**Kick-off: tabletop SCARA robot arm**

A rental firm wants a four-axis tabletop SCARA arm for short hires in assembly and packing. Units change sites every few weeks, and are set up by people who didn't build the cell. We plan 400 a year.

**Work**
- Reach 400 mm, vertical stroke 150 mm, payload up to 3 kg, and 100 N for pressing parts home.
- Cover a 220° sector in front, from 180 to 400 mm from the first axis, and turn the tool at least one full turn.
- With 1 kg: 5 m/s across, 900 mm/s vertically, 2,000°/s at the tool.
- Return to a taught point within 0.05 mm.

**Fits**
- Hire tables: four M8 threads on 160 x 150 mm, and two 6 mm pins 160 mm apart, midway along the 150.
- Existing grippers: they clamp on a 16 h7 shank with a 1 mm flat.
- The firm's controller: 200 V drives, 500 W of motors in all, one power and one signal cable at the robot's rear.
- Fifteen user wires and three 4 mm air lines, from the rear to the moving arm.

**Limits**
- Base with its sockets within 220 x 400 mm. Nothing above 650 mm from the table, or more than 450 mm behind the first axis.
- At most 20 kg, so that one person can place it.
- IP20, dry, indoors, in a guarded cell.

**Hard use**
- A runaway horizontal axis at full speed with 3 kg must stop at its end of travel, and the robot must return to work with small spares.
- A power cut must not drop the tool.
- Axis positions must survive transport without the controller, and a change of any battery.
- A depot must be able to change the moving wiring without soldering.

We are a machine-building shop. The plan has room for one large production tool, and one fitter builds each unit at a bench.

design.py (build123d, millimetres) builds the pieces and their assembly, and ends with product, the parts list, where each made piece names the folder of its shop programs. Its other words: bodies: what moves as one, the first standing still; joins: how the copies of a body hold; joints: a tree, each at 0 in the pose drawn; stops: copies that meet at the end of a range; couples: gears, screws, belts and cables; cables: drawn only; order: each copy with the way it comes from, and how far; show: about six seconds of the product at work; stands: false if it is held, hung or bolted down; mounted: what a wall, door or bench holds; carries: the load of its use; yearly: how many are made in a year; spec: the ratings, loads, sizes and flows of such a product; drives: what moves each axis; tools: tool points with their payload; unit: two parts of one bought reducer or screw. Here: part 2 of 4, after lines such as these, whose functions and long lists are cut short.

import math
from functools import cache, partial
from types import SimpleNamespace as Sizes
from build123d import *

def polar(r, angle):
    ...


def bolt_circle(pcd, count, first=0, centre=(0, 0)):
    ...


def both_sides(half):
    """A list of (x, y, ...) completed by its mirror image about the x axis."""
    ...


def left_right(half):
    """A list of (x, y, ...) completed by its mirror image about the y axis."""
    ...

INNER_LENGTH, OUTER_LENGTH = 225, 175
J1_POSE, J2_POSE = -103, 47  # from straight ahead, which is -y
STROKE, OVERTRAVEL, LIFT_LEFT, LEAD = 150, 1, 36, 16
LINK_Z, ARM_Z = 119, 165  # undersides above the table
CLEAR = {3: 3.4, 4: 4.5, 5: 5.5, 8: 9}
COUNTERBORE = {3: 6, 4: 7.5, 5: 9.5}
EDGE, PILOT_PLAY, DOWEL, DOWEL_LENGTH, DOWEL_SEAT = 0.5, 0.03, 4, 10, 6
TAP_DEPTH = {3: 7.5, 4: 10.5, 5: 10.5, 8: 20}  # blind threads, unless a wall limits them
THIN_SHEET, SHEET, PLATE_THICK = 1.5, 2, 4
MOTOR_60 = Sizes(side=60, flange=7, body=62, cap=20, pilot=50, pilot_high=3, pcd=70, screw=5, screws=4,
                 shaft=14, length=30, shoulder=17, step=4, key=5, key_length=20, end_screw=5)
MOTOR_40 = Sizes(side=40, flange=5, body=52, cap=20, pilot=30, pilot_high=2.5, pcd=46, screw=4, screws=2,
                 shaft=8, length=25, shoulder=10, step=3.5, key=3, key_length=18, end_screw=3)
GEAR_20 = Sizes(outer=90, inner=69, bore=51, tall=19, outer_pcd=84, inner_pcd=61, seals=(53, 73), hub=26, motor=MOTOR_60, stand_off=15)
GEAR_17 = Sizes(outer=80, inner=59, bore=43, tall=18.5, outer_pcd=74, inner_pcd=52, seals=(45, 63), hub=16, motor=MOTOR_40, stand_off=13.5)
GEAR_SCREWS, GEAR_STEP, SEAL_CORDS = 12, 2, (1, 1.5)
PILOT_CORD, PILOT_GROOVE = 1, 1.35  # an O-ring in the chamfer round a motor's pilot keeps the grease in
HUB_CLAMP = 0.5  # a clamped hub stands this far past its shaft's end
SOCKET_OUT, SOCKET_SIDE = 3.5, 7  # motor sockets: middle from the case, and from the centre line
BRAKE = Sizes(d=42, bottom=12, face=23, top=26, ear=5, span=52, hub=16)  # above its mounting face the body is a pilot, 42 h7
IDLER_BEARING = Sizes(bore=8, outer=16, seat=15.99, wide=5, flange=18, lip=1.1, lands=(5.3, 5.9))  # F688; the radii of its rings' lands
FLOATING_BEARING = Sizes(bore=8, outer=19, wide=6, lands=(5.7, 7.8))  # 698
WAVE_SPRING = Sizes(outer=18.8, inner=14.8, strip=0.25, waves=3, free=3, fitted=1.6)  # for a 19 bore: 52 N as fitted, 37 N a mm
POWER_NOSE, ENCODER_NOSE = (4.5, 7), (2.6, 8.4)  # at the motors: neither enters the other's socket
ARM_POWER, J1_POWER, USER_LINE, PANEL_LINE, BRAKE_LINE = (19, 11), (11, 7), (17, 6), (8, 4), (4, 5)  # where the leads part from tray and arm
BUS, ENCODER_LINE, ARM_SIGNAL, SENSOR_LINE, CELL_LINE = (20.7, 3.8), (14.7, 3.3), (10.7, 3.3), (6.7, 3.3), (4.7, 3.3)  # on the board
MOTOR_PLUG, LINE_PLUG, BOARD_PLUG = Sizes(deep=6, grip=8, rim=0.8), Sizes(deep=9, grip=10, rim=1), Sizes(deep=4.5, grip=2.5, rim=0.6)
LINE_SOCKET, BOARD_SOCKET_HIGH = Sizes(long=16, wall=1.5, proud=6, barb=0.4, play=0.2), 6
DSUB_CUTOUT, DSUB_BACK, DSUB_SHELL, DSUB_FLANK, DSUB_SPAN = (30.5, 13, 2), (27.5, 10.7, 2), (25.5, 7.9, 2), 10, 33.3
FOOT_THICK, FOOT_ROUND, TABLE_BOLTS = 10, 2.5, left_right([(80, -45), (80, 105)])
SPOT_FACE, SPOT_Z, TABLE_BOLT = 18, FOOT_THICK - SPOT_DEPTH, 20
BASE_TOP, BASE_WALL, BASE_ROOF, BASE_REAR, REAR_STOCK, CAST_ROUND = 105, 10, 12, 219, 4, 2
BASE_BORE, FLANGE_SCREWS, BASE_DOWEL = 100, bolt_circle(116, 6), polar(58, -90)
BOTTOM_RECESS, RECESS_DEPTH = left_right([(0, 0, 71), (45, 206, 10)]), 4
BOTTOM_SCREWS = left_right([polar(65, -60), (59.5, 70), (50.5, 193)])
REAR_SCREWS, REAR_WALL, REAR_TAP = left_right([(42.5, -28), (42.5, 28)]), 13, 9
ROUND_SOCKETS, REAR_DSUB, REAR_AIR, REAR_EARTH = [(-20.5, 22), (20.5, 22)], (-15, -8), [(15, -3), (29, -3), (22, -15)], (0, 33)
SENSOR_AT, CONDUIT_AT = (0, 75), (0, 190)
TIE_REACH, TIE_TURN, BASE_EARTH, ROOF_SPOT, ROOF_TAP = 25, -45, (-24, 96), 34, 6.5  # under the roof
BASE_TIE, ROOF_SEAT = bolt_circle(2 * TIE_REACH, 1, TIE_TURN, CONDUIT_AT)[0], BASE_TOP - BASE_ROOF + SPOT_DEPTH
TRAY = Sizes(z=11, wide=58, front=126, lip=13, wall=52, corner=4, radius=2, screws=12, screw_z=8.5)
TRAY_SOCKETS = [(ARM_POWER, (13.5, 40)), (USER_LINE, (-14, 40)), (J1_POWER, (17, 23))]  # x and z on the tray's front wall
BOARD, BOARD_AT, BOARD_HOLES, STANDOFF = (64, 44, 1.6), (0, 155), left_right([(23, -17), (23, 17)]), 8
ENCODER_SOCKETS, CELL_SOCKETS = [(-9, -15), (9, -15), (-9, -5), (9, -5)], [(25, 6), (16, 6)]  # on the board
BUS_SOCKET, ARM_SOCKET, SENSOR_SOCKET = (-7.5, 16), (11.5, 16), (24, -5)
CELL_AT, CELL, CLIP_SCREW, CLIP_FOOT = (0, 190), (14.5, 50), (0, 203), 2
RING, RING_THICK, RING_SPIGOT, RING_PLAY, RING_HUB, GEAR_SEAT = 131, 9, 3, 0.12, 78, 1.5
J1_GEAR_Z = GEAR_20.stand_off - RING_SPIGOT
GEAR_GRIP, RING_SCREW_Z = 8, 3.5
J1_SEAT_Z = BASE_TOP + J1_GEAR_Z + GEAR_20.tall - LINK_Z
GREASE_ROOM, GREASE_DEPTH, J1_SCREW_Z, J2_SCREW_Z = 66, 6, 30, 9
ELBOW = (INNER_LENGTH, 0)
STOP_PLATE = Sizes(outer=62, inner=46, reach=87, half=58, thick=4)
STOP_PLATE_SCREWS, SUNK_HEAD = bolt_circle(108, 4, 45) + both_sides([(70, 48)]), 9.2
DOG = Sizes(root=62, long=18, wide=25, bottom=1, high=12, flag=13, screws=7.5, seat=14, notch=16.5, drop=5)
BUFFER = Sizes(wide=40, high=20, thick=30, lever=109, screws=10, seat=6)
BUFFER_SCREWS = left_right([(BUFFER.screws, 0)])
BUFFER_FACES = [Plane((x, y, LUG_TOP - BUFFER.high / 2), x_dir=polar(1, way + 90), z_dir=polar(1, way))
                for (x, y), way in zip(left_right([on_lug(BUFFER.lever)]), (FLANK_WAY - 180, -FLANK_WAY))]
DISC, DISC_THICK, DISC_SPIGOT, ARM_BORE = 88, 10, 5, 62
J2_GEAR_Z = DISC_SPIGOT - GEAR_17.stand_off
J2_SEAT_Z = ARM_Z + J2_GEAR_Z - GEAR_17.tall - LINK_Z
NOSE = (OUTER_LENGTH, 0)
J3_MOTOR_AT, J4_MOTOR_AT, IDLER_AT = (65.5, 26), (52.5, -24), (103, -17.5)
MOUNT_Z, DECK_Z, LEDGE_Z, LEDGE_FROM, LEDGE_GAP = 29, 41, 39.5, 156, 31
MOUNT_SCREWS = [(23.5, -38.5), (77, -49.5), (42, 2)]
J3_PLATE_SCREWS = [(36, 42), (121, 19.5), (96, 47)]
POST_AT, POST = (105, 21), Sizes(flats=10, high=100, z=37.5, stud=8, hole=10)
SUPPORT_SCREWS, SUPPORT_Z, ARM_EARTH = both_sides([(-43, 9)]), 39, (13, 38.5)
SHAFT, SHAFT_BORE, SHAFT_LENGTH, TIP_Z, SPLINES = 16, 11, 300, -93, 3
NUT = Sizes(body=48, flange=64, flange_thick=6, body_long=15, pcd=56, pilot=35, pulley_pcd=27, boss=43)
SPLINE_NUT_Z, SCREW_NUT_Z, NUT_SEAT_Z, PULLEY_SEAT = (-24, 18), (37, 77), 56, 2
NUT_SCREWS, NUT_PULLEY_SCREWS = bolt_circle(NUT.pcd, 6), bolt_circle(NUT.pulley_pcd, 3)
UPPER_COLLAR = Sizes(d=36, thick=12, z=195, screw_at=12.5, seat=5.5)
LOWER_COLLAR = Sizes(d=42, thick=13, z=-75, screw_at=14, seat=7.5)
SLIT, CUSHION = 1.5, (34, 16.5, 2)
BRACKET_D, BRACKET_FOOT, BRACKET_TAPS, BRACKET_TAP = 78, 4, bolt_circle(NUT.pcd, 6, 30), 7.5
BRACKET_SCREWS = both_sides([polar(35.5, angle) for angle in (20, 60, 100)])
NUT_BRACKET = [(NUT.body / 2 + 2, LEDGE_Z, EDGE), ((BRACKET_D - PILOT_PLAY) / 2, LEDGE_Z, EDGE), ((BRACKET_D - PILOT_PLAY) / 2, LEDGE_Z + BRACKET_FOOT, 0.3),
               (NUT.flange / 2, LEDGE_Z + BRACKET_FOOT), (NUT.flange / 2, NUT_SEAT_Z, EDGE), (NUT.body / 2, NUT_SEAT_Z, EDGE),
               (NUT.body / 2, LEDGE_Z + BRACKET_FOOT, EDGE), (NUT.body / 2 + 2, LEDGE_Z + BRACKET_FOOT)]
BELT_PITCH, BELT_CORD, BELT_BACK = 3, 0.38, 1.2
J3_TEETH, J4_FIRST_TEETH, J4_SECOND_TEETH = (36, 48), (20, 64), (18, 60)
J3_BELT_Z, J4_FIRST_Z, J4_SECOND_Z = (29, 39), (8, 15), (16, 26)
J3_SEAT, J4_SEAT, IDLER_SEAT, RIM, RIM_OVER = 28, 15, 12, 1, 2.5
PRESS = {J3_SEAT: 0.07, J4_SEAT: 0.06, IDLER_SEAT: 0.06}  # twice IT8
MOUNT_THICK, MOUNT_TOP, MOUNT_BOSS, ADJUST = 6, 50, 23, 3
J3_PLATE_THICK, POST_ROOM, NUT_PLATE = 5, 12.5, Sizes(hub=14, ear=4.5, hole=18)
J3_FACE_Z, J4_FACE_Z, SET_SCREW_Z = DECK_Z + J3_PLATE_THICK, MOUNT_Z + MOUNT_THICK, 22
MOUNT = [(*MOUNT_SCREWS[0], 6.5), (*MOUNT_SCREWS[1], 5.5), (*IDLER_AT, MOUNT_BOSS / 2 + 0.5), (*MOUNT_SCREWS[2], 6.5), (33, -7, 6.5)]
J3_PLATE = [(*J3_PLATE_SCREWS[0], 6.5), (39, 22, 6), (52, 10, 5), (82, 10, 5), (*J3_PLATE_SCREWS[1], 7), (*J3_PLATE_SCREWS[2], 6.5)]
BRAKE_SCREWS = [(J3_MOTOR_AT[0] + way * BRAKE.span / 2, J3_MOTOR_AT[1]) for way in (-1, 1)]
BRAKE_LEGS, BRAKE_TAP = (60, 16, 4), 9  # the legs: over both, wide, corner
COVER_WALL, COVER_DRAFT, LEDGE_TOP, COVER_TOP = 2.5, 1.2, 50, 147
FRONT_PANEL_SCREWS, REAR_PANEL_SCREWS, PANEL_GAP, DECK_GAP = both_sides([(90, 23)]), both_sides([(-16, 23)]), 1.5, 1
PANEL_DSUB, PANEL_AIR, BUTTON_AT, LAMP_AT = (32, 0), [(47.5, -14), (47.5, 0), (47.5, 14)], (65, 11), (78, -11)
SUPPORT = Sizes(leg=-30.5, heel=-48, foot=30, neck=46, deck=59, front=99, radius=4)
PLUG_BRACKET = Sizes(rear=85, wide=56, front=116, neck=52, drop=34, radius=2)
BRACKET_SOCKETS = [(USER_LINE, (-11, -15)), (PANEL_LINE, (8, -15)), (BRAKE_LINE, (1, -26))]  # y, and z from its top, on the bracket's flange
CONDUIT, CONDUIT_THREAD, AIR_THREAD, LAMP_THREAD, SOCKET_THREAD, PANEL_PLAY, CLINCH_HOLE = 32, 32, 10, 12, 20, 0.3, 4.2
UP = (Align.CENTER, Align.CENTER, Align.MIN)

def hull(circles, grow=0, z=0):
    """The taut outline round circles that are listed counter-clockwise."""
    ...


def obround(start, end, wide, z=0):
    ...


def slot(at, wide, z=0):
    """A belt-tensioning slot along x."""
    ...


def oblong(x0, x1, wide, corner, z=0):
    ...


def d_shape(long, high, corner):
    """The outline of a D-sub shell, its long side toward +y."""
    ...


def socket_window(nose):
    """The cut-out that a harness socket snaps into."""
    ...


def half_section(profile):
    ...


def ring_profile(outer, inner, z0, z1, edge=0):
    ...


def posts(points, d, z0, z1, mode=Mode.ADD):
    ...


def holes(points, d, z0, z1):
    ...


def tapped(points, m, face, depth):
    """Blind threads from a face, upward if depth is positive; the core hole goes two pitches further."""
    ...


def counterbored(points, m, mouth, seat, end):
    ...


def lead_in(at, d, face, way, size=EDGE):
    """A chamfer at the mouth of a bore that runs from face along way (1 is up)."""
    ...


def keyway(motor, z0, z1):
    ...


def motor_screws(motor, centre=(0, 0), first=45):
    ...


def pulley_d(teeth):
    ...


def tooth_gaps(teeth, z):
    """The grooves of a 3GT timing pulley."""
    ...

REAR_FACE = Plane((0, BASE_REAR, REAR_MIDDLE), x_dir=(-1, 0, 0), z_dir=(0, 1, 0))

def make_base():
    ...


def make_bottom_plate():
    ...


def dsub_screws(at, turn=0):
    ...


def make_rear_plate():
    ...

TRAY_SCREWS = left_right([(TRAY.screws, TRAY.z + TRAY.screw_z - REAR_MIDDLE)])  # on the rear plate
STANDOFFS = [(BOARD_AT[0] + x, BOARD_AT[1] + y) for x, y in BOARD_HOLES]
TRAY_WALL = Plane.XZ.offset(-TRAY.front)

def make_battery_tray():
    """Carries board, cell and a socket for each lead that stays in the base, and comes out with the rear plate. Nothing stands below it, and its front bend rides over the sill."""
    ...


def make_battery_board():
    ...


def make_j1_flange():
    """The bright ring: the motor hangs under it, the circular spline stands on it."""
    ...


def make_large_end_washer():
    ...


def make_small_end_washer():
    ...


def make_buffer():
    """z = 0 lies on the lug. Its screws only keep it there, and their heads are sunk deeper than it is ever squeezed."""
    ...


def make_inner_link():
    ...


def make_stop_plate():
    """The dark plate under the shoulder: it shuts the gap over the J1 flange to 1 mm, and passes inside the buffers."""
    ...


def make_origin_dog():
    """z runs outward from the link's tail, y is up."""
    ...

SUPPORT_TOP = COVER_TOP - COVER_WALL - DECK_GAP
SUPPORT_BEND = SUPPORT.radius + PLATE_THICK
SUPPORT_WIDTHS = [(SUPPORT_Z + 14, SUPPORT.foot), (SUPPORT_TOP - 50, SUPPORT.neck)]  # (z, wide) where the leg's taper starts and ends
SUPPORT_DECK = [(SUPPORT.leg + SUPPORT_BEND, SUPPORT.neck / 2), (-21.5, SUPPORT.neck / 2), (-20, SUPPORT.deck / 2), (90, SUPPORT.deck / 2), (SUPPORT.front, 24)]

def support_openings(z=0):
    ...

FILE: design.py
def make_panel_support():
    """Stands on the arm's tail, and rests at its front, through the plug bracket, on the post, which sets its place and height. The two take the conduit's pull and a push on the panel."""
    back, front, foot, deck = SUPPORT.leg, SUPPORT.leg + PLATE_THICK, SUPPORT_Z + PLATE_THICK, SUPPORT_TOP - PLATE_THICK
    lip = SUPPORT_DECK[1][0]
    with BuildPart() as support:
        with BuildSketch(Plane.XZ):
            with BuildLine():
                Polyline((SUPPORT.heel, SUPPORT_Z), (front, SUPPORT_Z), (front, deck), (lip, deck), (lip, SUPPORT_TOP), (back, SUPPORT_TOP),
                         (back, foot), (SUPPORT.heel, foot), close=True)
            make_face()
            for corner, r in (((front, SUPPORT_Z), SUPPORT_BEND), ((back, SUPPORT_TOP), SUPPORT_BEND), ((back, foot), SUPPORT.radius), ((front, deck), SUPPORT.radius)):
                fillet(vertices().sort_by_distance((*corner, 0))[0], r)
        extrude(amount=SUPPORT.neck, both=True)
        with BuildSketch(Plane.YZ):
            Polygon(*left_right([(wide / 2, z) for z, wide in [(SUPPORT_Z, SUPPORT.foot), *SUPPORT_WIDTHS, (COVER_TOP, SUPPORT.neck)]]), align=None)
        extrude(amount=OUTER_LENGTH, both=True, mode=Mode.INTERSECT)
        with BuildSketch(Plane.XY.offset(deck)):
            Polygon(*both_sides(SUPPORT_DECK)[::-1], align=None)
        extrude(amount=PLATE_THICK)
        extrude(support_openings(deck), PLATE_THICK, mode=Mode.SUBTRACT)
        holes(REAR_PANEL_SCREWS + [(0, TIE_REACH)], 3, deck, SUPPORT_TOP)
        holes(FRONT_PANEL_SCREWS, CLEAR[3], deck, SUPPORT_TOP)
        holes(SUPPORT_SCREWS, CLEAR[4], SUPPORT_Z, foot)
    return support.part


POST_HOLE = 5.2
BRACKET_FLANGE = Plane.YZ.offset(PLUG_BRACKET.front)
BRACKET_TOP = [(PLUG_BRACKET.rear, PLUG_BRACKET.wide / 2), (SUPPORT.front, PLUG_BRACKET.wide / 2), (POST_AT[0] + POST.flats / 2, PLUG_BRACKET.neck / 2)]


def make_plug_bracket():
    """Joins the support's front to the post, and carries the sockets of the panel and the brake; z = 0 is its top."""
    size = PLUG_BRACKET
    heel, crook = (size.front, 0), (size.front - SHEET, -SHEET)
    with BuildPart() as bracket:
        with BuildSketch(Plane.XZ):
            with BuildLine():
                Polyline((size.rear, 0), (size.rear, -SHEET), crook, (crook[0], -size.drop), (heel[0], -size.drop), heel, close=True)
            make_face()
            for corner, r in ((heel, size.radius + SHEET), (crook, size.radius)):
                fillet(vertices().sort_by_distance((*corner, 0))[0], r)
        extrude(amount=size.wide, both=True)
        with BuildSketch():
            Polygon(*both_sides([*BRACKET_TOP, (size.front + 1, size.neck / 2)])[::-1], align=None)
        extrude(amount=-size.drop, mode=Mode.INTERSECT)
        with BuildSketch(BRACKET_FLANGE):
            for nose, spot in BRACKET_SOCKETS:
                with Locations(spot):
                    Rectangle(*socket_window(nose))
        extrude(amount=-SHEET, mode=Mode.SUBTRACT)
        holes(FRONT_PANEL_SCREWS, CLINCH_HOLE, -SHEET, 0)
        holes([POST_AT], POST_HOLE, -SHEET, 0)
    return bracket.part


# ---- J3 and J4 drives

def pulley_profile(teeth, belt_z, bore, seat, z0, z1):
    """A motor pulley's blank, with a seat at each end for a pressed rim."""
    r, seat_r = pulley_d(teeth) / 2, (seat + PRESS[seat]) / 2
    return [(bore / 2, z0, 0.3), (seat_r, z0, 0.2), (seat_r, belt_z[0]), (r, belt_z[0]), (r, belt_z[1]), (seat_r, belt_z[1]), (seat_r, z1, 0.2), (bore / 2, z1, 0.3)]


def rim_profile(teeth, seat):
    return ring_profile(round(pulley_d(teeth) + 2 * RIM_OVER), seat, 0, RIM)


J3_MOTOR_PULLEY = pulley_profile(J3_TEETH[0], J3_BELT_Z, MOTOR_40.shaft, J3_SEAT, J3_BELT_Z[0] - RIM, J3_FACE_Z - MOTOR_40.step)
J4_MOTOR_PULLEY = pulley_profile(J4_FIRST_TEETH[0], J4_FIRST_Z, MOTOR_40.shaft, J4_SEAT, J4_FIRST_Z[0] - RIM, J4_FACE_Z - MOTOR_40.step)
NUT_PULLEY_THICK, NUT_PULLEY_SCREW_Z = J3_BELT_Z[1] - J3_BELT_Z[0], 5.5
IDLER_WHEEL = [(IDLER_SEAT / 2, J4_FIRST_Z[0], EDGE), (pulley_d(J4_FIRST_TEETH[1]) / 2, J4_FIRST_Z[0]), (pulley_d(J4_FIRST_TEETH[1]) / 2, J4_FIRST_Z[1]),
               (11, J4_FIRST_Z[1]), (11, J4_SECOND_Z[0], 0.3), (IDLER_SEAT / 2, J4_SECOND_Z[0], EDGE)]
BEARINGS_Z = (MOUNT_Z - IDLER_BEARING.lip, MOUNT_TOP)
SPRING_Z = MOUNT_TOP - FLOATING_BEARING.wide - WAVE_SPRING.fitted
IDLER_END, IDLER_FIT, IDLER_HEAD = BEARINGS_Z[1] - HUB_CLAMP, (IDLER_SEAT + PRESS[IDLER_SEAT]) / 2, (11, 1.5)
IDLER_PINION = [(IDLER_BEARING.bore / 2, J4_FIRST_Z[0], 0.3), (IDLER_FIT, J4_FIRST_Z[0], EDGE), (IDLER_FIT, J4_SECOND_Z[0]),
                (pulley_d(J4_SECOND_TEETH[0]) / 2, J4_SECOND_Z[0]), (pulley_d(J4_SECOND_TEETH[0]) / 2, J4_SECOND_Z[1]),
                (IDLER_FIT, J4_SECOND_Z[1]), (IDLER_FIT, J4_SECOND_Z[1] + RIM + 0.3, 0.2), (5.2, J4_SECOND_Z[1] + RIM + 0.3), (5.2, BEARINGS_Z[0]),
                (IDLER_BEARING.bore / 2, BEARINGS_Z[0], 0.3)]
IDLER_SHAFT = [(0, J4_FIRST_Z[0] - IDLER_HEAD[1]), (IDLER_HEAD[0] / 2, J4_FIRST_Z[0] - IDLER_HEAD[1]), (IDLER_HEAD[0] / 2, J4_FIRST_Z[0]),
               (IDLER_BEARING.bore / 2, J4_FIRST_Z[0]), (IDLER_BEARING.bore / 2, IDLER_END, EDGE), (0, IDLER_END)]
BEARING_SPACER = ring_profile(10.4, 8.1, BEARINGS_Z[0] + IDLER_BEARING.wide, BEARINGS_Z[1] - FLOATING_BEARING.wide)


def nut_pulley_profile(teeth):
    """Sits with its recess on a nut's 35 h7 pilot; its chamfers lead the belt on."""
    r, bore = pulley_d(teeth) / 2, SHAFT / 2 + 0.5
    return [(bore, PULLEY_SEAT), (NUT.pilot / 2, PULLEY_SEAT), (NUT.pilot / 2, 0, 0.3), (r, 0, EDGE), (r, NUT_PULLEY_THICK, EDGE), (bore, NUT_PULLEY_THICK, 0.3)]


def pulley(profile, teeth, belt_z):
    revolve(half_section(profile))
    extrude(tooth_gaps(teeth, belt_z[0]), belt_z[1] - belt_z[0], mode=Mode.SUBTRACT)


def make_j3_motor_pulley():
    with BuildPart() as wheel:
        pulley(J3_MOTOR_PULLEY, J3_TEETH[0], J3_BELT_Z)
        keyway(MOTOR_40, 0, J3_FACE_Z)
    return wheel.part


def make_j4_motor_pulley():
    with BuildPart() as wheel:
        pulley(J4_MOTOR_PULLEY, J4_FIRST_TEETH[0], J4_FIRST_Z)
        keyway(MOTOR_40, 0, J4_FACE_Z)
        with Locations(Location((0, 0, SET_SCREW_Z), (90, 0, 0))):
            holes([(0, 0)], 3, 0, J4_SEAT)
    return wheel.part


def nut_pulley(teeth):
    with BuildPart() as wheel:
        pulley(nut_pulley_profile(teeth), teeth, (0, NUT_PULLEY_THICK))
        counterbored(NUT_PULLEY_SCREWS, 4, NUT_PULLEY_THICK, NUT_PULLEY_SCREW_Z, PULLEY_SEAT)
    return wheel.part


def make_j3_nut_pulley():
    return nut_pulley(J3_TEETH[1])


def make_j4_nut_pulley():
    return nut_pulley(J4_SECOND_TEETH[1])


def make_idler_wheel():
    with BuildPart() as wheel:
        pulley(IDLER_WHEEL, J4_FIRST_TEETH[1], J4_FIRST_Z)
    return wheel.part


def make_idler_pinion():
    """The wheel is pressed onto its hub. That seat is knurled; the knurl is drawn plain."""
    with BuildPart() as pinion:
        pulley(IDLER_PINION, J4_SECOND_TEETH[0], J4_SECOND_Z)
    return pinion.part


def make_idler_shaft():
    """Its end screw clamps pinion, spacer and both inner rings against its head; it carries no torque."""
    with BuildPart() as shaft:
        revolve(half_section(IDLER_SHAFT))
        tapped([(0, 0)], 3, IDLER_END, -TAP_DEPTH[3])
    return shaft.part


def turned(profile):
    with BuildPart() as piece:
        revolve(half_section(profile))
    return piece.part


def make_j3_pulley_rim():
    return turned(rim_profile(J3_TEETH[0], J3_SEAT))


def make_j4_pulley_rim():
    return turned(rim_profile(J4_FIRST_TEETH[0], J4_SEAT))


def make_idler_rim():
    return turned(rim_profile(J4_SECOND_TEETH[0], IDLER_SEAT))


def make_bearing_spacer():
    return turned(BEARING_SPACER)


def make_j4_mount():
    """Slides on the arm to tension the second belt; the motor slides on it to tension the first.

    The lower bearing, in 16 N7, locates the idler. The upper one slides in 19 H7, and the wave spring under it holds the lower one's flange on its seat.
    """
    with BuildPart() as mount:
        extrude(hull(MOUNT, 0, MOUNT_Z), MOUNT_THICK)
        posts([IDLER_AT], MOUNT_BOSS, MOUNT_Z, MOUNT_TOP)
        holes([IDLER_AT], IDLER_BEARING.seat, MOUNT_Z, MOUNT_TOP)
        holes([IDLER_AT], FLOATING_BEARING.outer, SPRING_Z, MOUNT_TOP)
        lead_in(IDLER_AT, FLOATING_BEARING.outer, MOUNT_TOP, -1, 0.3)
        lead_in(IDLER_AT, IDLER_BEARING.outer, MOUNT_Z, 1, 0.3)
        extrude(slot(J4_MOTOR_AT, MOTOR_40.pilot + 0.2, MOUNT_Z), MOUNT_THICK, mode=Mode.SUBTRACT)
        for at in MOUNT_SCREWS + motor_screws(MOTOR_40, J4_MOTOR_AT, -45):
            extrude(slot(at, CLEAR[4], MOUNT_Z), MOUNT_THICK, mode=Mode.SUBTRACT)
    return mount.part


NUT_PLATE_TAPS = motor_screws(MOTOR_40, first=-45)


def nut_plate_outline():
    with BuildSketch() as outline:
        add(hull([circle for ear in NUT_PLATE_TAPS for circle in ((*ear, NUT_PLATE.ear), (0, 0, NUT_PLATE.hub))]))
        Circle(NUT_PLATE.hole / 2, mode=Mode.SUBTRACT)
    return outline.sketch


def make_j4_nut_plate():
    """Takes both of the J4 motor's screws under the mount, so that the belt is set from above. It can't turn, and the pulley's rim keeps it from falling."""
    with BuildPart() as plate:
        extrude(nut_plate_outline(), PLATE_THICK)
        holes(NUT_PLATE_TAPS, 4, 0, PLATE_THICK)
    return plate.part


def brake_legs():
    with BuildSketch(Plane.XY.offset(BRAKE.face)) as outline:
        with Locations(J3_MOTOR_AT):
            RectangleRounded(*BRAKE_LEGS)
    return outline.sketch


def make_j3_motor_plate():
    """Of aluminium: it leads the heat of motor and brake into the arm, about 1.4 K a watt.

    The motor's seat, 30 H7, and the brake's between the two legs, 42 H7, are bored in one set-up: the brake is centred on the shaft within 0.09.
    """
    with BuildPart() as plate:
        extrude(hull(J3_PLATE, 0, DECK_Z), J3_PLATE_THICK)
        extrude(brake_legs(), DECK_Z - BRAKE.face)
        holes([J3_MOTOR_AT], BRAKE.d, BRAKE.face, DECK_Z)
        lead_in(J3_MOTOR_AT, BRAKE.d, BRAKE.face, 1)
        holes([J3_MOTOR_AT], MOTOR_40.pilot, DECK_Z, J3_FACE_Z)
        lead_in(J3_MOTOR_AT, MOTOR_40.pilot, J3_FACE_Z, -1)
        for at in J3_PLATE_SCREWS:
            extrude(slot(at, CLEAR[4], DECK_Z), J3_PLATE_THICK, mode=Mode.SUBTRACT)
        extrude(slot(POST_AT, POST_ROOM, DECK_Z), J3_PLATE_THICK, mode=Mode.SUBTRACT)
        holes(motor_screws(MOTOR_40, J3_MOTOR_AT, -45), 4, DECK_Z, J3_FACE_Z)
        tapped(BRAKE_SCREWS, 3, BRAKE.face, BRAKE_TAP)
    return plate.part


def make_nut_bracket():
    with BuildPart() as bracket:
        revolve(half_section(NUT_BRACKET))
        holes(BRACKET_SCREWS, CLEAR[3], LEDGE_Z, LEDGE_Z + BRACKET_FOOT)
        tapped(BRACKET_TAPS, 4, NUT_SEAT_Z, -BRACKET_TAP)
    return bracket.part


def collar(size):
    """A slit collar, drawn shut by one M4 screw from +y."""
    with BuildPart() as ring:
        revolve(half_section(ring_profile(size.d, SHAFT, 0, size.thick, EDGE)))
        Box(size.d, SLIT, size.thick, align=(Align.MIN, Align.CENTER, Align.MIN), mode=Mode.SUBTRACT)
        with Locations(Location((size.screw_at, 0, size.thick / 2), (-90, 0, 0))):
            counterbored([(0, 0)], 4, size.d / 2, size.seat, 0)
            holes([(0, 0)], 4, 0, -size.d / 2)
    return ring.part


def make_upper_collar():
    return collar(UPPER_COLLAR)


def make_lower_collar():
    return collar(LOWER_COLLAR)


def make_cushion():
    return turned(ring_profile(*CUSHION[:2], 0, CUSHION[2]))


# ---- Bought units

RUN = 0.04  # play in the bearings of bought units


def plug_section(nose, grow=0):
    """The keyed nose of a plug: one corner is cut off."""
    with BuildSketch() as outline:
        Rectangle(nose[0] + grow, nose[1] + grow)
        chamfer(vertices().sort_by(Axis((0, 0, 0), (1, 1, 0)))[-1], 1.5)
    return outline.sketch


def socket_places(motor):
    """The mouths of the power and the encoder socket; both face the motor's tail."""
    x = motor.side / 2 + SOCKET_OUT
    return Location((x, -SOCKET_SIDE, 14 - motor.body)), Location((x, SOCKET_SIDE, -motor.body - 12))


def motor_socket(place, nose):
    with Locations(place):
        Box(2 * SOCKET_OUT + 0.4, 10, 10, align=UP)
    extrude(place * plug_section(nose), MOTOR_PLUG.deep, mode=Mode.SUBTRACT)


def motor_case(motor, z):
    with BuildSketch(Plane.XY.offset(z)) as outline:
        Rectangle(motor.side, motor.side)
        with PolarLocations(motor.pcd / 2 + 5, 4, 45):
            SlotCenterToCenter(10, COUNTERBORE[motor.screw] + 1, mode=Mode.SUBTRACT)
    return outline.sketch


def make_stator(motor):
    with BuildPart() as stator:
        extrude(oblong(-motor.side / 2, motor.side / 2, motor.side, motor.side / 16), -motor.flange)
        extrude(motor_case(motor, -motor.flange), motor.flange - motor.body)
        revolve(half_section([(0, 0), (motor.pilot / 2, 0), (motor.pilot / 2, motor.pilot_high, 0.3), (0, motor.pilot_high)]))
        holes(motor_screws(motor), CLEAR[motor.screw], -motor.flange, 0)
        holes([(0, 0)], motor.shoulder + RUN, -motor.body, motor.pilot_high)
        holes([(0, 0)], motor.side / 2 + 1, 6 - motor.body, -8)
        motor_socket(socket_places(motor)[0], POWER_NOSE)
    return stator.part


def make_rotor(motor):
    tail, core, journal, code = -motor.body - 8, motor.side / 4, motor.shoulder / 2, motor.side * 0.3
    with BuildPart() as rotor:
        revolve(half_section([(0, tail), (code, tail), (code, tail + 1), (journal, tail + 1), (journal, 6 - motor.body + RUN), (core, 6 - motor.body + RUN),
                              (core, -8 - RUN), (journal, -8 - RUN), (journal, motor.step), (motor.shaft / 2, motor.step),
                              (motor.shaft / 2, motor.length, EDGE), (0, motor.length)]))
        extrude(key_section(motor), motor.key, mode=Mode.SUBTRACT)
        holes([(0, 0)], motor.end_screw, motor.length, motor.length - 2.4 * motor.end_screw)
    return rotor.part


def make_encoder(motor):
    with BuildPart() as encoder:
        extrude(motor_case(motor, -motor.body), -motor.cap)
        holes([(0, 0)], motor.side * 0.7, -motor.body, -motor.body - 12)
        motor_socket(socket_places(motor)[1], ENCODER_NOSE)
    return encoder.part


def key_section(motor):
    """A DIN 6885 A key, seen from the bottom of its seat in the shaft."""
    seat = motor.shaft / 2 - 0.6 * motor.key
    with BuildSketch(Plane.YZ.offset(seat)) as outline:
        with Locations((0, (motor.step + motor.length) / 2)):
            SlotOverall(motor.key_length, motor.key, rotation=90)
    return outline.sketch


def make_key(motor):
    with BuildPart() as key:
        extrude(key_section(motor), motor.key)
    return key.part


@cache
def make_plug(nose, deep, grip, rim):
    """For this and its sockets, z = 0 is the socket's mouth and the plug goes in toward +z."""
    with BuildPart() as plug:
        extrude(plug_section(nose, RUN), deep)
        extrude(oblong(-nose[0] / 2 - rim, nose[0] / 2 + rim, nose[1] + 2 * rim, rim), -grip)
    return plug.part


@cache
def make_board_socket(nose):
    with BuildPart() as socket:
        Box(nose[0] + 2 * BOARD_PLUG.rim, nose[1] + 2 * BOARD_PLUG.rim, BOARD_SOCKET_HIGH, align=UP)
        extrude(plug_section(nose), BOARD_PLUG.deep, mode=Mode.SUBTRACT)
    return socket.part


@cache
def make_line_socket(nose):
    """Snaps into a sheet from behind, up to its flange."""
    size = LINE_SOCKET
    long, high = (side + 2 * size.wall for side in nose)
    with BuildPart() as socket:
        Box(long, high, size.long, align=UP)
        with Locations((0, 0, size.proud + SHEET)):
            Box(long + 2, high + 2, size.wall, align=UP)
        with BuildSketch(Plane.YZ):
            Polygon(*left_right([(high / 2, size.proud / 2), (high / 2 + size.play / 2 + size.barb, size.proud)]), align=None)
        extrude(amount=nose[0] / 4, both=True)
        extrude(plug_section(nose), LINE_PLUG.deep, mode=Mode.SUBTRACT)
    return socket.part


def raceway(r, z, size):
    """The V of a bearing's track, from below to above; its tip points inward if size is negative."""
    return [(r, z - abs(size)), (r + size, z), (r, z + abs(size))]


def seal_groove(bore, cord, face, way):
    revolve(half_section(ring_profile(bore + 2.4 * cord, bore - 0.4 * cord, face, face + way * 0.8 * cord)), mode=Mode.SUBTRACT)


def make_circular_spline(gear):
    """With the inner ring of the cross-roller bearing; z = 0 is its mounting face."""
    r, bore, top = (gear.inner - PILOT_PLAY / 2) / 2, gear.bore / 2, gear.tall - 3.5
    with BuildPart() as spline:
        revolve(half_section([(bore, 0), (r, 0, 0.3), *raceway(r, 10, -3), (r, top), (bore + 1.5, top), (bore + 1.5, 7), (bore, 7)]))
        holes(bolt_circle(gear.inner_pcd, GEAR_SCREWS), 3, 0, 5)
        seal_groove(gear.seals[0], SEAL_CORDS[0], 0, 1)
    return spline.part


def make_flexspline(gear):
    """The hat-shaped flexspline, with the outer ring of the cross-roller bearing."""
    r, race, cup, skin = (gear.outer - PILOT_PLAY / 2) / 2, gear.inner / 2 + RUN, gear.bore / 2 - RUN, gear.tall - 3
    with BuildPart() as flexspline:
        revolve(half_section([(race, GEAR_STEP), (r, GEAR_STEP, 0.3), (r, gear.tall, EDGE), (race + 0.5, gear.tall), (race + 0.5, skin + 0.5),
                              (cup - 0.7, skin + 0.5), (cup - 0.7, 0.5), (cup, 0.5), (cup, skin), (race, skin), *raceway(race, 10, -3)[::-1]]))
        holes(bolt_circle(gear.outer_pcd, GEAR_SCREWS), 3, gear.tall, gear.tall - 10)
        seal_groove(gear.seals[1], SEAL_CORDS[1], gear.tall, -1)
    return flexspline.part


def make_wave_generator(gear):
    motor, cam, hub = gear.motor, gear.bore / 2 - 0.7 - 2 * RUN, gear.hub / 2
    z0, z1 = motor.step - gear.stand_off, motor.length + HUB_CLAMP - gear.stand_off
    with BuildPart() as generator:
        revolve(half_section([(motor.shaft / 2, z0, 0.3), (hub, z0, EDGE), (hub, 2), (cam - 6, 2), (cam - 6, 1), (cam, 1, 0.3), (cam, 7, 0.3), (cam - 6, 7),
                              (cam - 6, 6), (hub, 6), (hub, z1, EDGE), (motor.shaft / 2, z1)]))
        keyway(motor, z0, z1)
    return generator.part


def make_o_ring(bore, cord):
    with BuildPart() as ring:
        Torus((bore + cord) / 2, cord / 2)
    return ring.part


def make_brake_body():
    with BuildPart() as body:
        revolve(half_section(ring_profile(BRAKE.d - PILOT_PLAY / 2, BRAKE.hub + 1, BRAKE.bottom, BRAKE.top, 0.3)))
        extrude(obround((-BRAKE.span / 2, 0), (BRAKE.span / 2, 0), 9, BRAKE.face), -BRAKE.ear)
        holes([(-BRAKE.span / 2, 0), (BRAKE.span / 2, 0)], CLEAR[3], BRAKE.bottom, BRAKE.top)
        holes([(0, 0)], BRAKE.hub + 1, BRAKE.bottom, BRAKE.top)
        holes([(0, 0)], BRAKE.d - 7, BRAKE.top - 4.6, BRAKE.top - 1.9)
    return body.part

def make_brake_disc():
    z0, z1 = J3_FACE_Z - MOTOR_40.length - HUB_CLAMP, J3_BELT_Z[0] - RIM
    with BuildPart() as rotor:
        revolve(half_section(ring_profile(BRAKE.hub, MOTOR_40.shaft, z0, z1, 0.3)))
        revolve(half_section(ring_profile(BRAKE.d - 8, BRAKE.hub - 1, BRAKE.top - 4.5, BRAKE.top - 2)))
        keyway(MOTOR_40, z0, z1)
    return rotor.part


def make_bearing_inner(size):
    land, other = size.lands
    return turned([(size.bore / 2, 0), (land, 0), *raceway(land, size.wide / 2, other - land + 0.6), (land, size.wide), (size.bore / 2, size.wide)])


def outer_track(size):
    return [(size.lands[1], size.wide), *raceway(size.lands[1], size.wide / 2, 0.6 + RUN)[::-1], (size.lands[1], 0)]


def make_bearing_outer():
    size = IDLER_BEARING
    return turned([(size.flange / 2, 0), (size.flange / 2, size.lip), (size.outer / 2, size.lip), (size.outer / 2, size.wide, 0.2), *outer_track(size)])


def make_floating_outer():
    size = FLOATING_BEARING
    r = (size.outer - PILOT_PLAY / 2) / 2
    return turned([(r, 0, 0.3), (r, size.wide, 0.3), *outer_track(size)])


def make_wave_spring():
    """Drawn 0.2 higher than it sits."""
    size = WAVE_SPRING
    rise = (size.fitted + 0.2 - size.strip) / 2
    rims = [Edge.make_spline([(*polar(d / 2, angle), rise * (1 - math.cos(math.radians(size.waves * angle)))) for angle in range(0, 360, 10)], periodic=True)
            for d in (size.inner, size.outer)]
    with BuildPart() as spring:
        add(Solid.extrude(Face.make_surface_from_curves(*rims), (0, 0, size.strip)))
    return spring.part


def make_belt(teeth, centres, belt_z):
    """The back of a timing belt, lying on the tips of both pulleys."""
    wheels = [(*at, pulley_d(count) / 2) for at, count in zip(centres, teeth)]
    with BuildPart() as belt:
        extrude(hull(wheels, BELT_BACK, belt_z[0] + 0.5), belt_z[1] - belt_z[0] - 1)
        extrude(hull(wheels, 0.01, belt_z[0]), belt_z[1] - belt_z[0], mode=Mode.SUBTRACT)
    return belt.part


NUT_RACE = 19


def make_nut_ring():
    """The flanged outer ring of a nut's support bearing; z = 0 is the flange's seat."""
    r, back = (NUT.body - PILOT_PLAY / 2) / 2, -NUT.flange_thick
    with BuildPart() as ring:
        revolve(half_section([(NUT_RACE, back), (NUT.flange / 2, back, EDGE), (NUT.flange / 2, 0, 0.3), (r, 0), (r, NUT.body_long, EDGE), (NUT_RACE, NUT.body_long),
                              *raceway(NUT_RACE, 11, 2)[::-1], *raceway(NUT_RACE, -1, 2)[::-1]]))
        holes(NUT_SCREWS, CLEAR[4], back, 0)
    return ring.part


def nut_body(end, face, boss_d):
    """A turning nut, from its free end to the face that carries the pulley."""
    r, pilot, neck = NUT_RACE - RUN, (NUT.pilot - PILOT_PLAY / 2) / 2, -NUT.flange_thick - 0.5
    revolve(half_section([(SHAFT / 2 + RUN, end), (boss_d / 2, end, 1), (boss_d / 2, neck), (r, neck), *raceway(r, -1, 2), *raceway(r, 11, 2),
                          (r, NUT.body_long), (pilot, NUT.body_long), (pilot, face, 0.3), (SHAFT / 2 + RUN, face, EDGE)]))
    holes(NUT_PULLEY_SCREWS, 4, face, face - 8)


def make_spline_nut():
    with BuildPart() as nut:
        nut_body(*SPLINE_NUT_Z, NUT.boss)
        posts(bolt_circle(SHAFT + 0.6, SPLINES, 90), 3 - 2 * RUN, SPLINE_NUT_Z[0] + 3, SPLINE_NUT_Z[1] - 3)  # the rows of balls
    return nut.part


def make_screw_nut():
    with BuildPart() as nut:
        nut_body(NUT_SEAT_Z - SCREW_NUT_Z[1], NUT_SEAT_Z - SCREW_NUT_Z[0], NUT.pilot + 1)
    return nut.part


def make_shaft():
    """Two ball threads and three spline grooves; the tool end is 16 h7 with a 1 mm flat."""
    with BuildPart(mode=Mode.PRIVATE) as turn:
        with BuildLine() as path:
            Helix(LEAD, LEAD, SHAFT / 2 + 0.6)
        with BuildSketch(Plane.XZ):
            with Locations((SHAFT / 2 + 0.6, 0)):
                Circle(1.6)
        sweep(path=path.line, is_frenet=True)
    with BuildPart() as shaft:
        revolve(half_section(ring_profile(SHAFT, SHAFT_BORE, 0, SHAFT_LENGTH, EDGE)))
        with Locations(*[Location((0, 0, 4 + LEAD * k), (0, 0, start)) for k in range(SHAFT_LENGTH // LEAD) for start in (40, 220)]):
            add(turn.part, mode=Mode.SUBTRACT)
        holes(bolt_circle(SHAFT + 0.6, SPLINES, 90), 3, 0, SHAFT_LENGTH)
        with Locations((0, 1 - SHAFT / 2, 0)):
            Box(SHAFT, 2, 10, align=(Align.CENTER, Align.MAX, Align.MIN), mode=Mode.SUBTRACT)
    return shaft.part


def hexagon(flats, z0, z1, turn=0, mode=Mode.ADD):
    with BuildSketch(Plane.XY.offset(z0)) as outline:
        RegularPolygon(flats / 2, 6, major_radius=False, rotation=turn)
    extrude(outline.sketch, z1 - z0, mode=mode)


FITTING_THREAD, FITTING_CUP, LOCK_NUT = 12, 9, 4


def make_conduit_fitting():
    with BuildPart() as fitting:
        revolve(half_section([(13.5, -FITTING_THREAD, 1), (CONDUIT_THREAD / 2, -FITTING_THREAD, EDGE), (CONDUIT_THREAD / 2, 0), (19.5, 0), (19.5, 6), (23, 6, 1), (23, 23, 3),
                              (CONDUIT / 2 + 0.5, 23), (CONDUIT / 2 + 0.5, FITTING_CUP), (13.5, FITTING_CUP)]))
        holes(bolt_circle(49, 12), 5, 8, 23)
        hexagon(40, 0, 4)
        holes([(0, 0)], 27, 0, 4)
    return fitting.part


def make_nut(d, flats, thick):
    with BuildPart() as nut:
        hexagon(flats, 0, thick)
        holes([(0, 0)], d, 0, thick)
    return nut.part


AIR_BELOW, LAMP_BELOW, SOCKET_BELOW, DSUB_BELOW = 13, 16, 12, 8
JACK_POST, JACK_THREAD = Sizes(flats=5, high=5, stud=5, hole=4), (2.845, 0.635)  # 4-40 UNC, for the screws of a D-sub hood


def make_air_fitting():
    with BuildPart() as fitting:
        hexagon(12, 0, 3)
        revolve(half_section([(0, -AIR_BELOW), (4, -AIR_BELOW), (4, -10), (AIR_THREAD / 2, -10, EDGE), (AIR_THREAD / 2, 0), (3, 0), (3, 4), (4.5, 4), (4.5, 6, EDGE), (0, 6)]))
        holes([(0, 0)], 4, -AIR_BELOW, 6)
    return fitting.part


def make_lamp():
    with BuildPart() as lamp:
        posts([(0, 0)], 14, 0, 9)
        fillet(edges().sort_by(Axis.Z)[-1], 6)
        posts([(0, 0)], 17, 0, 1.5)
        posts([(0, 0)], LAMP_THREAD, -LAMP_BELOW, 0)
    return lamp.part


def make_button():
    return turned([(0, -LAMP_BELOW), (LAMP_THREAD / 2, -LAMP_BELOW, EDGE), (LAMP_THREAD / 2, 0), (8, 0), (8, 2, EDGE), (7, 2), (7, 5, 1), (0, 5)])


def make_round_socket(pins):
    with BuildPart() as socket:
        revolve(half_section([(0, -SOCKET_BELOW), (SOCKET_THREAD / 2, -SOCKET_BELOW, EDGE), (SOCKET_THREAD / 2, 0), (13, 0), (13, 3, EDGE), (11.5, 3), (11.5, 16, EDGE),
                              (9.5, 16), (9.5, 5), (0, 5)]))
        posts([(0, 9.5)], 3, 5, 15)  # key
        posts(bolt_circle(13, pins - pins // 3, 15) + bolt_circle(6, pins // 3), 1, 5, 12)
    return socket.part


def make_dsub():
    with BuildPart() as socket:
        extrude(oblong(-19.6, 19.6, 12.5, 1), 1)
        extrude(d_shape(*DSUB_SHELL), 1 + JACK_POST.high + 1)
        extrude(d_shape(*DSUB_BACK), -DSUB_BELOW)
        holes(dsub_screws((0, 0)), 3.2, 0, 1)
        holes([(2.74 * (k - 7) / 2, 1.42 * (-1) ** k) for k in range(15)], 1.2, 2, 1 + JACK_POST.high + 1)
    return socket.part


def make_spacer(size, stud_d, hole_d):
    """A hexagon with a stud below and a tapped hole above."""
    with BuildPart() as spacer:
        hexagon(size.flats, 0, size.high)
        revolve(half_section([(0, -size.stud), (stud_d / 2, -size.stud, 0.1 * stud_d), (stud_d / 2, 0), (0, 0)]))
        holes([(0, 0)], hole_d, size.high, size.high - size.hole)
    return spacer.part


SENSOR_LONG, SENSOR_Z = 30, 111


def make_sensor():
    return turned([(0, -SENSOR_LONG), (4, -SENSOR_LONG, EDGE), (4, 0, EDGE), (0, 0)])


def make_cell():
    return turned([(0, -CELL[1] / 2), (CELL[0] / 2, -CELL[1] / 2, EDGE), (CELL[0] / 2, CELL[1] / 2, EDGE), (0, CELL[1] / 2)])


CELL_Z = CELL[0] / 2 + 1


def make_cell_clip():
    """Open above: the cell is pressed in and pulled out by hand."""
    reach = CLIP_SCREW[1] - CELL_AT[1]
    with BuildPart() as clip:
        with BuildSketch(Plane.YZ):
            with Locations((0, CELL_Z)):
                Circle(CELL[0] / 2 + 0.9)
            Rectangle(reach + 3.5, CLIP_FOOT, align=Align.MIN)
            with Locations((0, CELL_Z)):
                Circle(CELL[0] / 2, mode=Mode.SUBTRACT)
                Rectangle(0.85 * CELL[0], CELL[0], align=(Align.CENTER, Align.MIN), mode=Mode.SUBTRACT)
        extrude(amount=6, both=True)
        holes([(0, reach)], CLEAR[3], 0, CLIP_FOOT)
    return clip.part


TIE = Sizes(bundle=25.4, strap=0.6, wide=4.8, eye=1.2, drop=4.2)


def make_harness_tie():
    """A metal band, screwed to bare metal beside a fitting and drawn round the harness, whose screens are bared there."""
    knee = TIE_REACH - 6.5
    with BuildPart() as tie:
        extrude(obround((TIE_REACH - 1, 0), (TIE_REACH, 0), 8), -TIE.eye)
        with BuildSketch(Plane.XZ):
            Polygon((TIE_REACH, 0), (knee, 0), (knee, -TIE.drop), (TIE.bundle / 2, -TIE.drop), (TIE.bundle / 2, -TIE.drop - TIE.strap),
                    (knee + TIE.eye, -TIE.drop - TIE.strap), (knee + TIE.eye, -TIE.eye), (TIE_REACH, -TIE.eye), align=None)
        extrude(amount=TIE.wide / 2, both=True)
        revolve(half_section(ring_profile(TIE.bundle + 2 * TIE.strap, TIE.bundle, -TIE.drop - TIE.wide, -TIE.drop)))
        holes([(TIE_REACH, 0)], CLEAR[3], -TIE.eye, 0)
    return tie.part


LUG_THICK, LUG_LONG, SERRATED, SPRING_WASHER, EARTH_SCREW = 0.8, 15, (8, 4.3, 0.5), (7.6, 0.9), 10


def make_earth_lug():
    with BuildPart() as lug:
        extrude(hull([(0, 0, 4), (LUG_LONG - 3, 0, 2)]), LUG_THICK)
        with Locations((LUG_LONG, 0, 0)):
            Box(8, 4, 4, align=(Align.MAX, Align.CENTER, Align.MIN))
        holes([(0, 0)], 4.3, 0, LUG_THICK)
    return lug.part


def make_serrated_washer():
    """Lies under an earth lug, and bites into the metal below; drawn pressed flat."""
    with BuildPart() as washer:
        revolve(half_section(ring_profile(*SERRATED[:2], 0, SERRATED[2])))
        with PolarLocations(SERRATED[0] / 2, 11):
            Box(2, 0.4, SERRATED[2], align=UP, mode=Mode.SUBTRACT)
    return washer.part


def make_earth_screw():
    """With a captive spring washer and plain washer; z = 0 is the face that bears on the lug."""
    _, plain_d, plain = WASHERS[4]
    with BuildPart() as screw:
        posts([(0, 0)], plain_d, 0, plain)
        posts([(0, 0)], SPRING_WASHER[0], plain, plain + SPRING_WASHER[1])
        with Locations((0, 0, plain + SPRING_WASHER[1])):
            add(make_cap_screw(4, EARTH_SCREW))
    return screw.part


# ---- Standard fasteners

HEX_KEY = {3: 2.5, 4: 3, 5: 4, 8: 6}
WASHERS = {4: (4.3, 9, 0.8), 8: (8.4, 16, 1.6)}
THIN_NUTS = {5: (8, 2.7), 8: (13, 4)}


@cache
def make_cap_screw(m, length):
    head = {3: 5.5, 4: 7, 5: 8.5, 8: 13}[m] / 2
    with BuildPart() as screw:
        revolve(half_section([(0, -length), (m / 2, -length, 0.1 * m), (m / 2, 0), (head, 0), (head, m, 0.08 * m), (0, m)]))
        hexagon(HEX_KEY[m], 0.45 * m, m, mode=Mode.SUBTRACT)
    return screw.part


@cache
def make_button_screw(m, length):
    head, high = 0.95 * m, 0.55 * m
    with BuildPart() as screw:
        revolve(half_section([(0, -length), (m / 2, -length, 0.1 * m), (m / 2, 0), (head, 0), (head, 0.15 * high), (0.8 * head, 0.6 * high), (0.45 * head, high), (0, high)]))
        hexagon(0.62 * m, 0.3 * high, high, mode=Mode.SUBTRACT)
    return screw.part


@cache
def make_sunk_screw(m, length):
    with BuildPart() as screw:
        revolve(half_section([(0, -length), (m / 2, -length, 0.1 * m), (m / 2, -0.62 * m), (1.12 * m, 0), (0, 0)]))
        hexagon(0.62 * m, -0.45 * m, 0, mode=Mode.SUBTRACT)
    return screw.part


def make_set_screw(m, length):
    with BuildPart() as screw:
        revolve(half_section([(0, -length), (m / 2, -length, 0.12 * m), (m / 2, 0), (0, 0)]))
        hexagon(m / 2, -m / 2, 0, mode=Mode.SUBTRACT)
    return screw.part


@cache
def make_washer(m):
    return turned(ring_profile(WASHERS[m][1], WASHERS[m][0], 0, WASHERS[m][2]))


def make_dowel():
    return turned([(0, 0), (DOWEL / 2, 0, 0.4), (DOWEL / 2, DOWEL_LENGTH, 0.4), (0, DOWEL_LENGTH)])


def make_standoff():
    return turned(ring_profile(CLINCH_HOLE, 3, 0, STANDOFF))


def make_clinch_nut():
    return turned([(1.5, -0.9), (CLINCH_HOLE / 2, -0.9), (CLINCH_HOLE / 2, 0), (3.15, 0), (3.15, 1.5), (1.5, 1.5)])


# ---- Where everything stands

def at(xy=(0, 0), z=0, turn=0):
    return Location((*xy, z), (0, 0, turn))


FLIP = Location((0, 0, 0), (180, 0, 0))
BASE = at(z=TABLE_BOLT - WASHERS[8][2] - SPOT_Z)  # the table's face; the bolts go into the table below it
LINK = BASE * at(z=LINK_Z, turn=J1_POSE - 90)
ARM = LINK * at(ELBOW, ARM_Z - LINK_Z, J2_POSE)
QUILL = ARM * at(NOSE)
J1_RING = BASE * at(z=BASE_TOP)
J1_MOTOR, J1_GEAR = J1_RING * at(z=-RING_SPIGOT, turn=90), J1_RING * at(z=J1_GEAR_Z, turn=90)
J2_MOTOR, J2_GEAR = ARM * at(z=DISC_SPIGOT, turn=90) * FLIP, ARM * at(z=J2_GEAR_Z, turn=90) * FLIP
J1_OUTPUT, J2_OUTPUT = LINK * at(z=J1_SEAT_Z - GEAR_20.tall), LINK * at(ELBOW, J2_SEAT_Z + GEAR_17.tall) * FLIP
J3_AXIS, J4_AXIS, IDLER = ARM * at(J3_MOTOR_AT, turn=180), ARM * at(J4_MOTOR_AT), ARM * at(IDLER_AT)
J3_MOTOR, J4_MOTOR = J3_AXIS * at(z=J3_FACE_Z) * FLIP, J4_AXIS * at(z=J4_FACE_Z) * FLIP
MOTORS = [(J1_MOTOR, MOTOR_60), (J2_MOTOR, MOTOR_40), (J3_MOTOR, MOTOR_40), (J4_MOTOR, MOTOR_40)]
SCREW_NUT = QUILL * at(z=NUT_SEAT_Z, turn=30) * FLIP
J3_NUT_PULLEY, J4_NUT_PULLEY = SCREW_NUT * at(z=NUT_SEAT_Z - J3_BELT_Z[1]), QUILL * at(z=J4_SECOND_Z[0])
LOWER_BEARING, UPPER_BEARING = IDLER * at(z=BEARINGS_Z[0]), IDLER * at(z=BEARINGS_Z[1]) * FLIP
BUFFER_PLACES = [BASE * face.location for face in BUFFER_FACES]
COLLARS = [(QUILL * at(z=UPPER_COLLAR.z, turn=-5), UPPER_COLLAR), (QUILL * at(z=LOWER_COLLAR.z, turn=60), LOWER_COLLAR)]
BOTTOM = BASE * at(z=RECESS_DEPTH - THIN_SHEET)
SHELF = BASE * at(z=TRAY.z)
BOARD_PLACE = SHELF * at(BOARD_AT, STANDOFF)
CELL_PLACE = SHELF * Location((*CELL_AT, SHEET + CELL_Z), (0, 90, 0))
REAR = BASE * REAR_FACE.location
DOG_PLACE = LINK * Plane((-DOG.root, 0, DOG.bottom + DOG.high / 2), x_dir=(0, -1, 0), z_dir=(-1, 0, 0)).location
FLAG = LINK * at((-DOG.root - DOG.flag, 0), DOG.bottom) * FLIP
USER = ARM * at(z=SUPPORT_TOP)
UNDER_DECK = USER * at(z=-PLATE_THICK)
POWER_PLUGS, ENCODER_PLUGS = ([frame * socket_places(motor)[kind] for frame, motor in MOTORS] for kind in (0, 1))
TRAY_POWER, TRAY_USER, TRAY_J1 = (SHELF * TRAY_WALL.location * at(spot, LINE_SOCKET.proud) * FLIP for _, spot in TRAY_SOCKETS)
ARM_USER, ARM_PANEL, ARM_BRAKE = (UNDER_DECK * BRACKET_FLANGE.location * at(spot, LINE_SOCKET.proud) * FLIP for _, spot in BRACKET_SOCKETS)
AIR_PLACES = [REAR * at(p, turn=90) for p in REAR_AIR] + [USER * at(p) for p in PANEL_AIR]
DSUB_PLACES = [REAR * at(REAR_DSUB, PLATE_THICK), USER * at(PANEL_DSUB, PLATE_THICK, 90)]
LUG_PLACES = [REAR * at(REAR_EARTH, turn=-90) * FLIP, BASE * at(BASE_EARTH, ROOF_SEAT, 90) * FLIP, ARM * at(ARM_EARTH, MOUNT_Z, -55)]
TIE_PLACES = [BASE * at(CONDUIT_AT, ROOF_SEAT, TIE_TURN), USER * at(z=-PLATE_THICK, turn=90)]


def on_board(spot):
    """The mouth of a socket on the battery board."""
    return BOARD_PLACE * at(spot, BOARD[2] + BOARD_SOCKET_HIGH) * FLIP


def placed(frame, points, z, piece, under=False):
    """Copies at points of a frame; screws that go in from below are turned over."""
    return [frame * at(p, z) * (FLIP if under else Location()) * piece for p in points]


if __name__ == "__main__":
    cap, button, washer = make_cap_screw, make_button_screw, make_washer
    stator, rotor, encoder, small_key = make_stator(MOTOR_40), make_rotor(MOTOR_40), make_encoder(MOTOR_40), make_key(MOTOR_40)
    end_washer, cushion, dowel, jack_post = make_small_end_washer(), make_cushion(), make_dowel(), make_spacer(JACK_POST, 3, JACK_THREAD[0])
    motor_plug, line_plug, board_plug = (partial(make_plug, **vars(kind)) for kind in (MOTOR_PLUG, LINE_PLUG, BOARD_PLUG))
    nut_ring, fitting, air_fitting, dsub, lug = make_nut_ring(), make_conduit_fitting(), make_air_fitting(), make_dsub(), make_earth_lug()
    buffer, j3_rim, j4_rim = make_buffer(), make_j3_pulley_rim(), make_j4_pulley_rim()
    shaft_end = MOTOR_40.length + HUB_CLAMP
    end_screws = [frame * at(z=shaft_end) for frame in (J2_MOTOR, J3_MOTOR)] + [IDLER * at(z=BEARINGS_Z[1])]
    assembly = Compound(children=[
        BASE * make_base(),  # Base-1
        *placed(BASE, TABLE_BOLTS, SPOT_Z, washer(8)),  # Table washer
        *placed(BASE, TABLE_BOLTS, SPOT_Z + WASHERS[8][2], cap(8, TABLE_BOLT)),  # Table bolt
        J1_RING * at(BASE_DOWEL, -DOWEL_SEAT) * dowel,  # Dowel-1
        J1_RING * make_j1_flange(),  # J1 flange-1
        *placed(J1_RING, FLANGE_SCREWS, RING_SCREW_Z, cap(5, 12)),  # J1 flange screw
        J1_GEAR * make_circular_spline(GEAR_20),  # J1 circular spline-1
        J1_OUTPUT * make_flexspline(GEAR_20),  # J1 flexspline-1
        J1_GEAR * make_wave_generator(GEAR_20),  # J1 wave generator-1
        J1_GEAR * at(z=0.4 * SEAL_CORDS[0]) * make_o_ring(GEAR_20.seals[0], SEAL_CORDS[0]),  # J1 inner O-ring-1
        J1_OUTPUT * at(z=GEAR_20.tall - 0.4 * SEAL_CORDS[1]) * make_o_ring(GEAR_20.seals[1], SEAL_CORDS[1]),  # J1 outer O-ring-1
        *placed(J1_GEAR, bolt_circle(GEAR_20.inner_pcd, GEAR_SCREWS), -GEAR_GRIP, cap(3, 12), True),  # J1 spline screw
        J1_MOTOR * make_stator(MOTOR_60),  # J1 stator-1
        J1_MOTOR * make_rotor(MOTOR_60),  # J1 rotor-1
        J1_MOTOR * make_encoder(MOTOR_60),  # J1 encoder-1
        J1_MOTOR * at(z=0.4 * PILOT_CORD) * make_o_ring(MOTOR_60.pilot, PILOT_CORD),  # J1 motor O-ring-1
        J1_MOTOR * make_key(MOTOR_60),  # Large key-1
        *placed(J1_MOTOR, motor_screws(MOTOR_60), -MOTOR_60.flange, cap(5, 16), True),  # J1 motor screw
        J1_MOTOR * at(z=MOTOR_60.length + HUB_CLAMP) * make_large_end_washer(),  # Large end washer-1
        J1_MOTOR * at(z=MOTOR_60.length + HUB_CLAMP + MOTOR_60.end_screw / 2) * cap(5, 12),  # Large end screw-1
        *[place * motor_plug(POWER_NOSE) for place in POWER_PLUGS],  # Motor plug
        *[place * motor_plug(ENCODER_NOSE) for place in ENCODER_PLUGS],  # Encoder plug
        *[place * buffer for place in BUFFER_PLACES],  # Buffer
        *[copy for place in BUFFER_PLACES for copy in placed(place, BUFFER_SCREWS, BUFFER.seat, washer(4))],  # Buffer washer
        *[copy for place in BUFFER_PLACES for copy in placed(place, BUFFER_SCREWS, BUFFER.seat + WASHERS[4][2], cap(4, 16))],  # Buffer screw
        BASE * at(SENSOR_AT, SENSOR_Z) * make_sensor(),  # Origin sensor-1
        BASE * at(SENSOR_AT, BASE_TOP) * make_nut(8, *THIN_NUTS[8]),  # Sensor nut-1
        BASE * at(CONDUIT_AT, BASE_TOP) * fitting,  # Conduit fitting-1
        BOTTOM * make_bottom_plate(),  # Bottom plate-1
        *placed(BOTTOM, BOTTOM_SCREWS, 0, button(3, 8), True),  # Bottom screw
        SHELF * make_battery_tray(),  # Battery tray-1
        *placed(REAR, TRAY_SCREWS, PLATE_THICK, button(3, 8)),  # Tray screw
        *placed(SHELF, STANDOFFS, 0, make_standoff()),  # Standoff
        BOARD_PLACE * make_battery_board(),  # Battery board-1
        *placed(BOARD_PLACE, BOARD_HOLES, BOARD[2], button(3, 8)),  # Board screw
        on_board(BUS_SOCKET) * make_board_socket(BUS),  # Bus socket-1
        on_board(BUS_SOCKET) * board_plug(BUS),  # Bus plug-1
        *[on_board(spot) * make_board_socket(ENCODER_LINE) for spot in ENCODER_SOCKETS],  # Encoder line socket
        *[on_board(spot) * board_plug(ENCODER_LINE) for spot in ENCODER_SOCKETS],  # Encoder line plug
        on_board(ARM_SOCKET) * make_board_socket(ARM_SIGNAL),  # Arm signal socket-1
        on_board(ARM_SOCKET) * board_plug(ARM_SIGNAL),  # Arm signal plug-1
        on_board(SENSOR_SOCKET) * make_board_socket(SENSOR_LINE),  # Sensor socket-1
        on_board(SENSOR_SOCKET) * board_plug(SENSOR_LINE),  # Sensor plug-1
        *[on_board(spot) * make_board_socket(CELL_LINE) for spot in CELL_SOCKETS],  # Cell socket
        on_board(CELL_SOCKETS[0]) * board_plug(CELL_LINE),  # Cell plug-1
        TRAY_POWER * make_line_socket(ARM_POWER),  # Arm power socket-1
        TRAY_POWER * line_plug(ARM_POWER),  # Arm power plug-1
        TRAY_J1 * make_line_socket(J1_POWER),  # J1 power socket-1
        TRAY_J1 * line_plug(J1_POWER),  # J1 power plug-1
        *[place * make_line_socket(USER_LINE) for place in (TRAY_USER, ARM_USER)],  # User line socket
        *[place * line_plug(USER_LINE) for place in (TRAY_USER, ARM_USER)],  # User line plug
        CELL_PLACE * make_cell(),  # Backup cell-1
        SHELF * at(CELL_AT, SHEET) * make_cell_clip(),  # Cell clip-1
        SHELF * at(CLIP_SCREW, SHEET + CLIP_FOOT) * button(3, 4),  # Clip screw-1
        REAR * make_rear_plate(),  # Rear plate-1
        *placed(REAR, REAR_SCREWS, PLATE_THICK, button(4, 10)),  # Rear screw
        REAR * at(ROUND_SOCKETS[0], PLATE_THICK) * make_round_socket(15),  # Power socket-1
        REAR * at(ROUND_SOCKETS[1], PLATE_THICK) * make_round_socket(19),  # Signal socket-1
        *placed(REAR, ROUND_SOCKETS, -LOCK_NUT, make_nut(SOCKET_THREAD, 24, LOCK_NUT)),  # Socket nut
        *[place * at(z=PLATE_THICK) * air_fitting for place in AIR_PLACES],  # Air fitting
        *[place * at(z=-3) * make_nut(AIR_THREAD, 12, 3) for place in AIR_PLACES],  # Air nut
        *[place * dsub for place in DSUB_PLACES],  # User socket
        *[post for place in DSUB_PLACES for post in placed(place, dsub_screws((0, 0)), 1, jack_post)],  # Jack post
        *[place * make_serrated_washer() for place in LUG_PLACES],  # Earth washer
        *[place * at(z=SERRATED[2]) * lug for place in LUG_PLACES],  # Earth lug
        *[place * at(z=SERRATED[2] + LUG_THICK) * make_earth_screw() for place in LUG_PLACES],  # Earth screw
        *[place * make_harness_tie() for place in TIE_PLACES],  # Harness tie
        *[place * at((TIE_REACH, 0), -TIE.eye) * FLIP * button(3, 5) for place in TIE_PLACES],  # Tie screw
        LINK * make_inner_link(),  # Inner link-1
        *placed(LINK, bolt_circle(GEAR_20.outer_pcd, GEAR_SCREWS), J1_SCREW_Z, cap(3, 20)),  # J1 output screw
        LINK * at(z=-STOP_PLATE.thick) * make_stop_plate(),  # Stop plate-1
        *placed(LINK, STOP_PLATE_SCREWS, 0.1 - STOP_PLATE.thick, make_sunk_screw(4, 12), True),  # Stop plate screw
        DOG_PLACE * make_origin_dog(),  # Origin dog-1
        *placed(DOG_PLACE, left_right([(DOG.screws, 0)]), DOG.seat, cap(3, 20)),  # Dog screw
        FLAG * at(z=DOG.drop) * button(5, 16),  # Origin flag-1
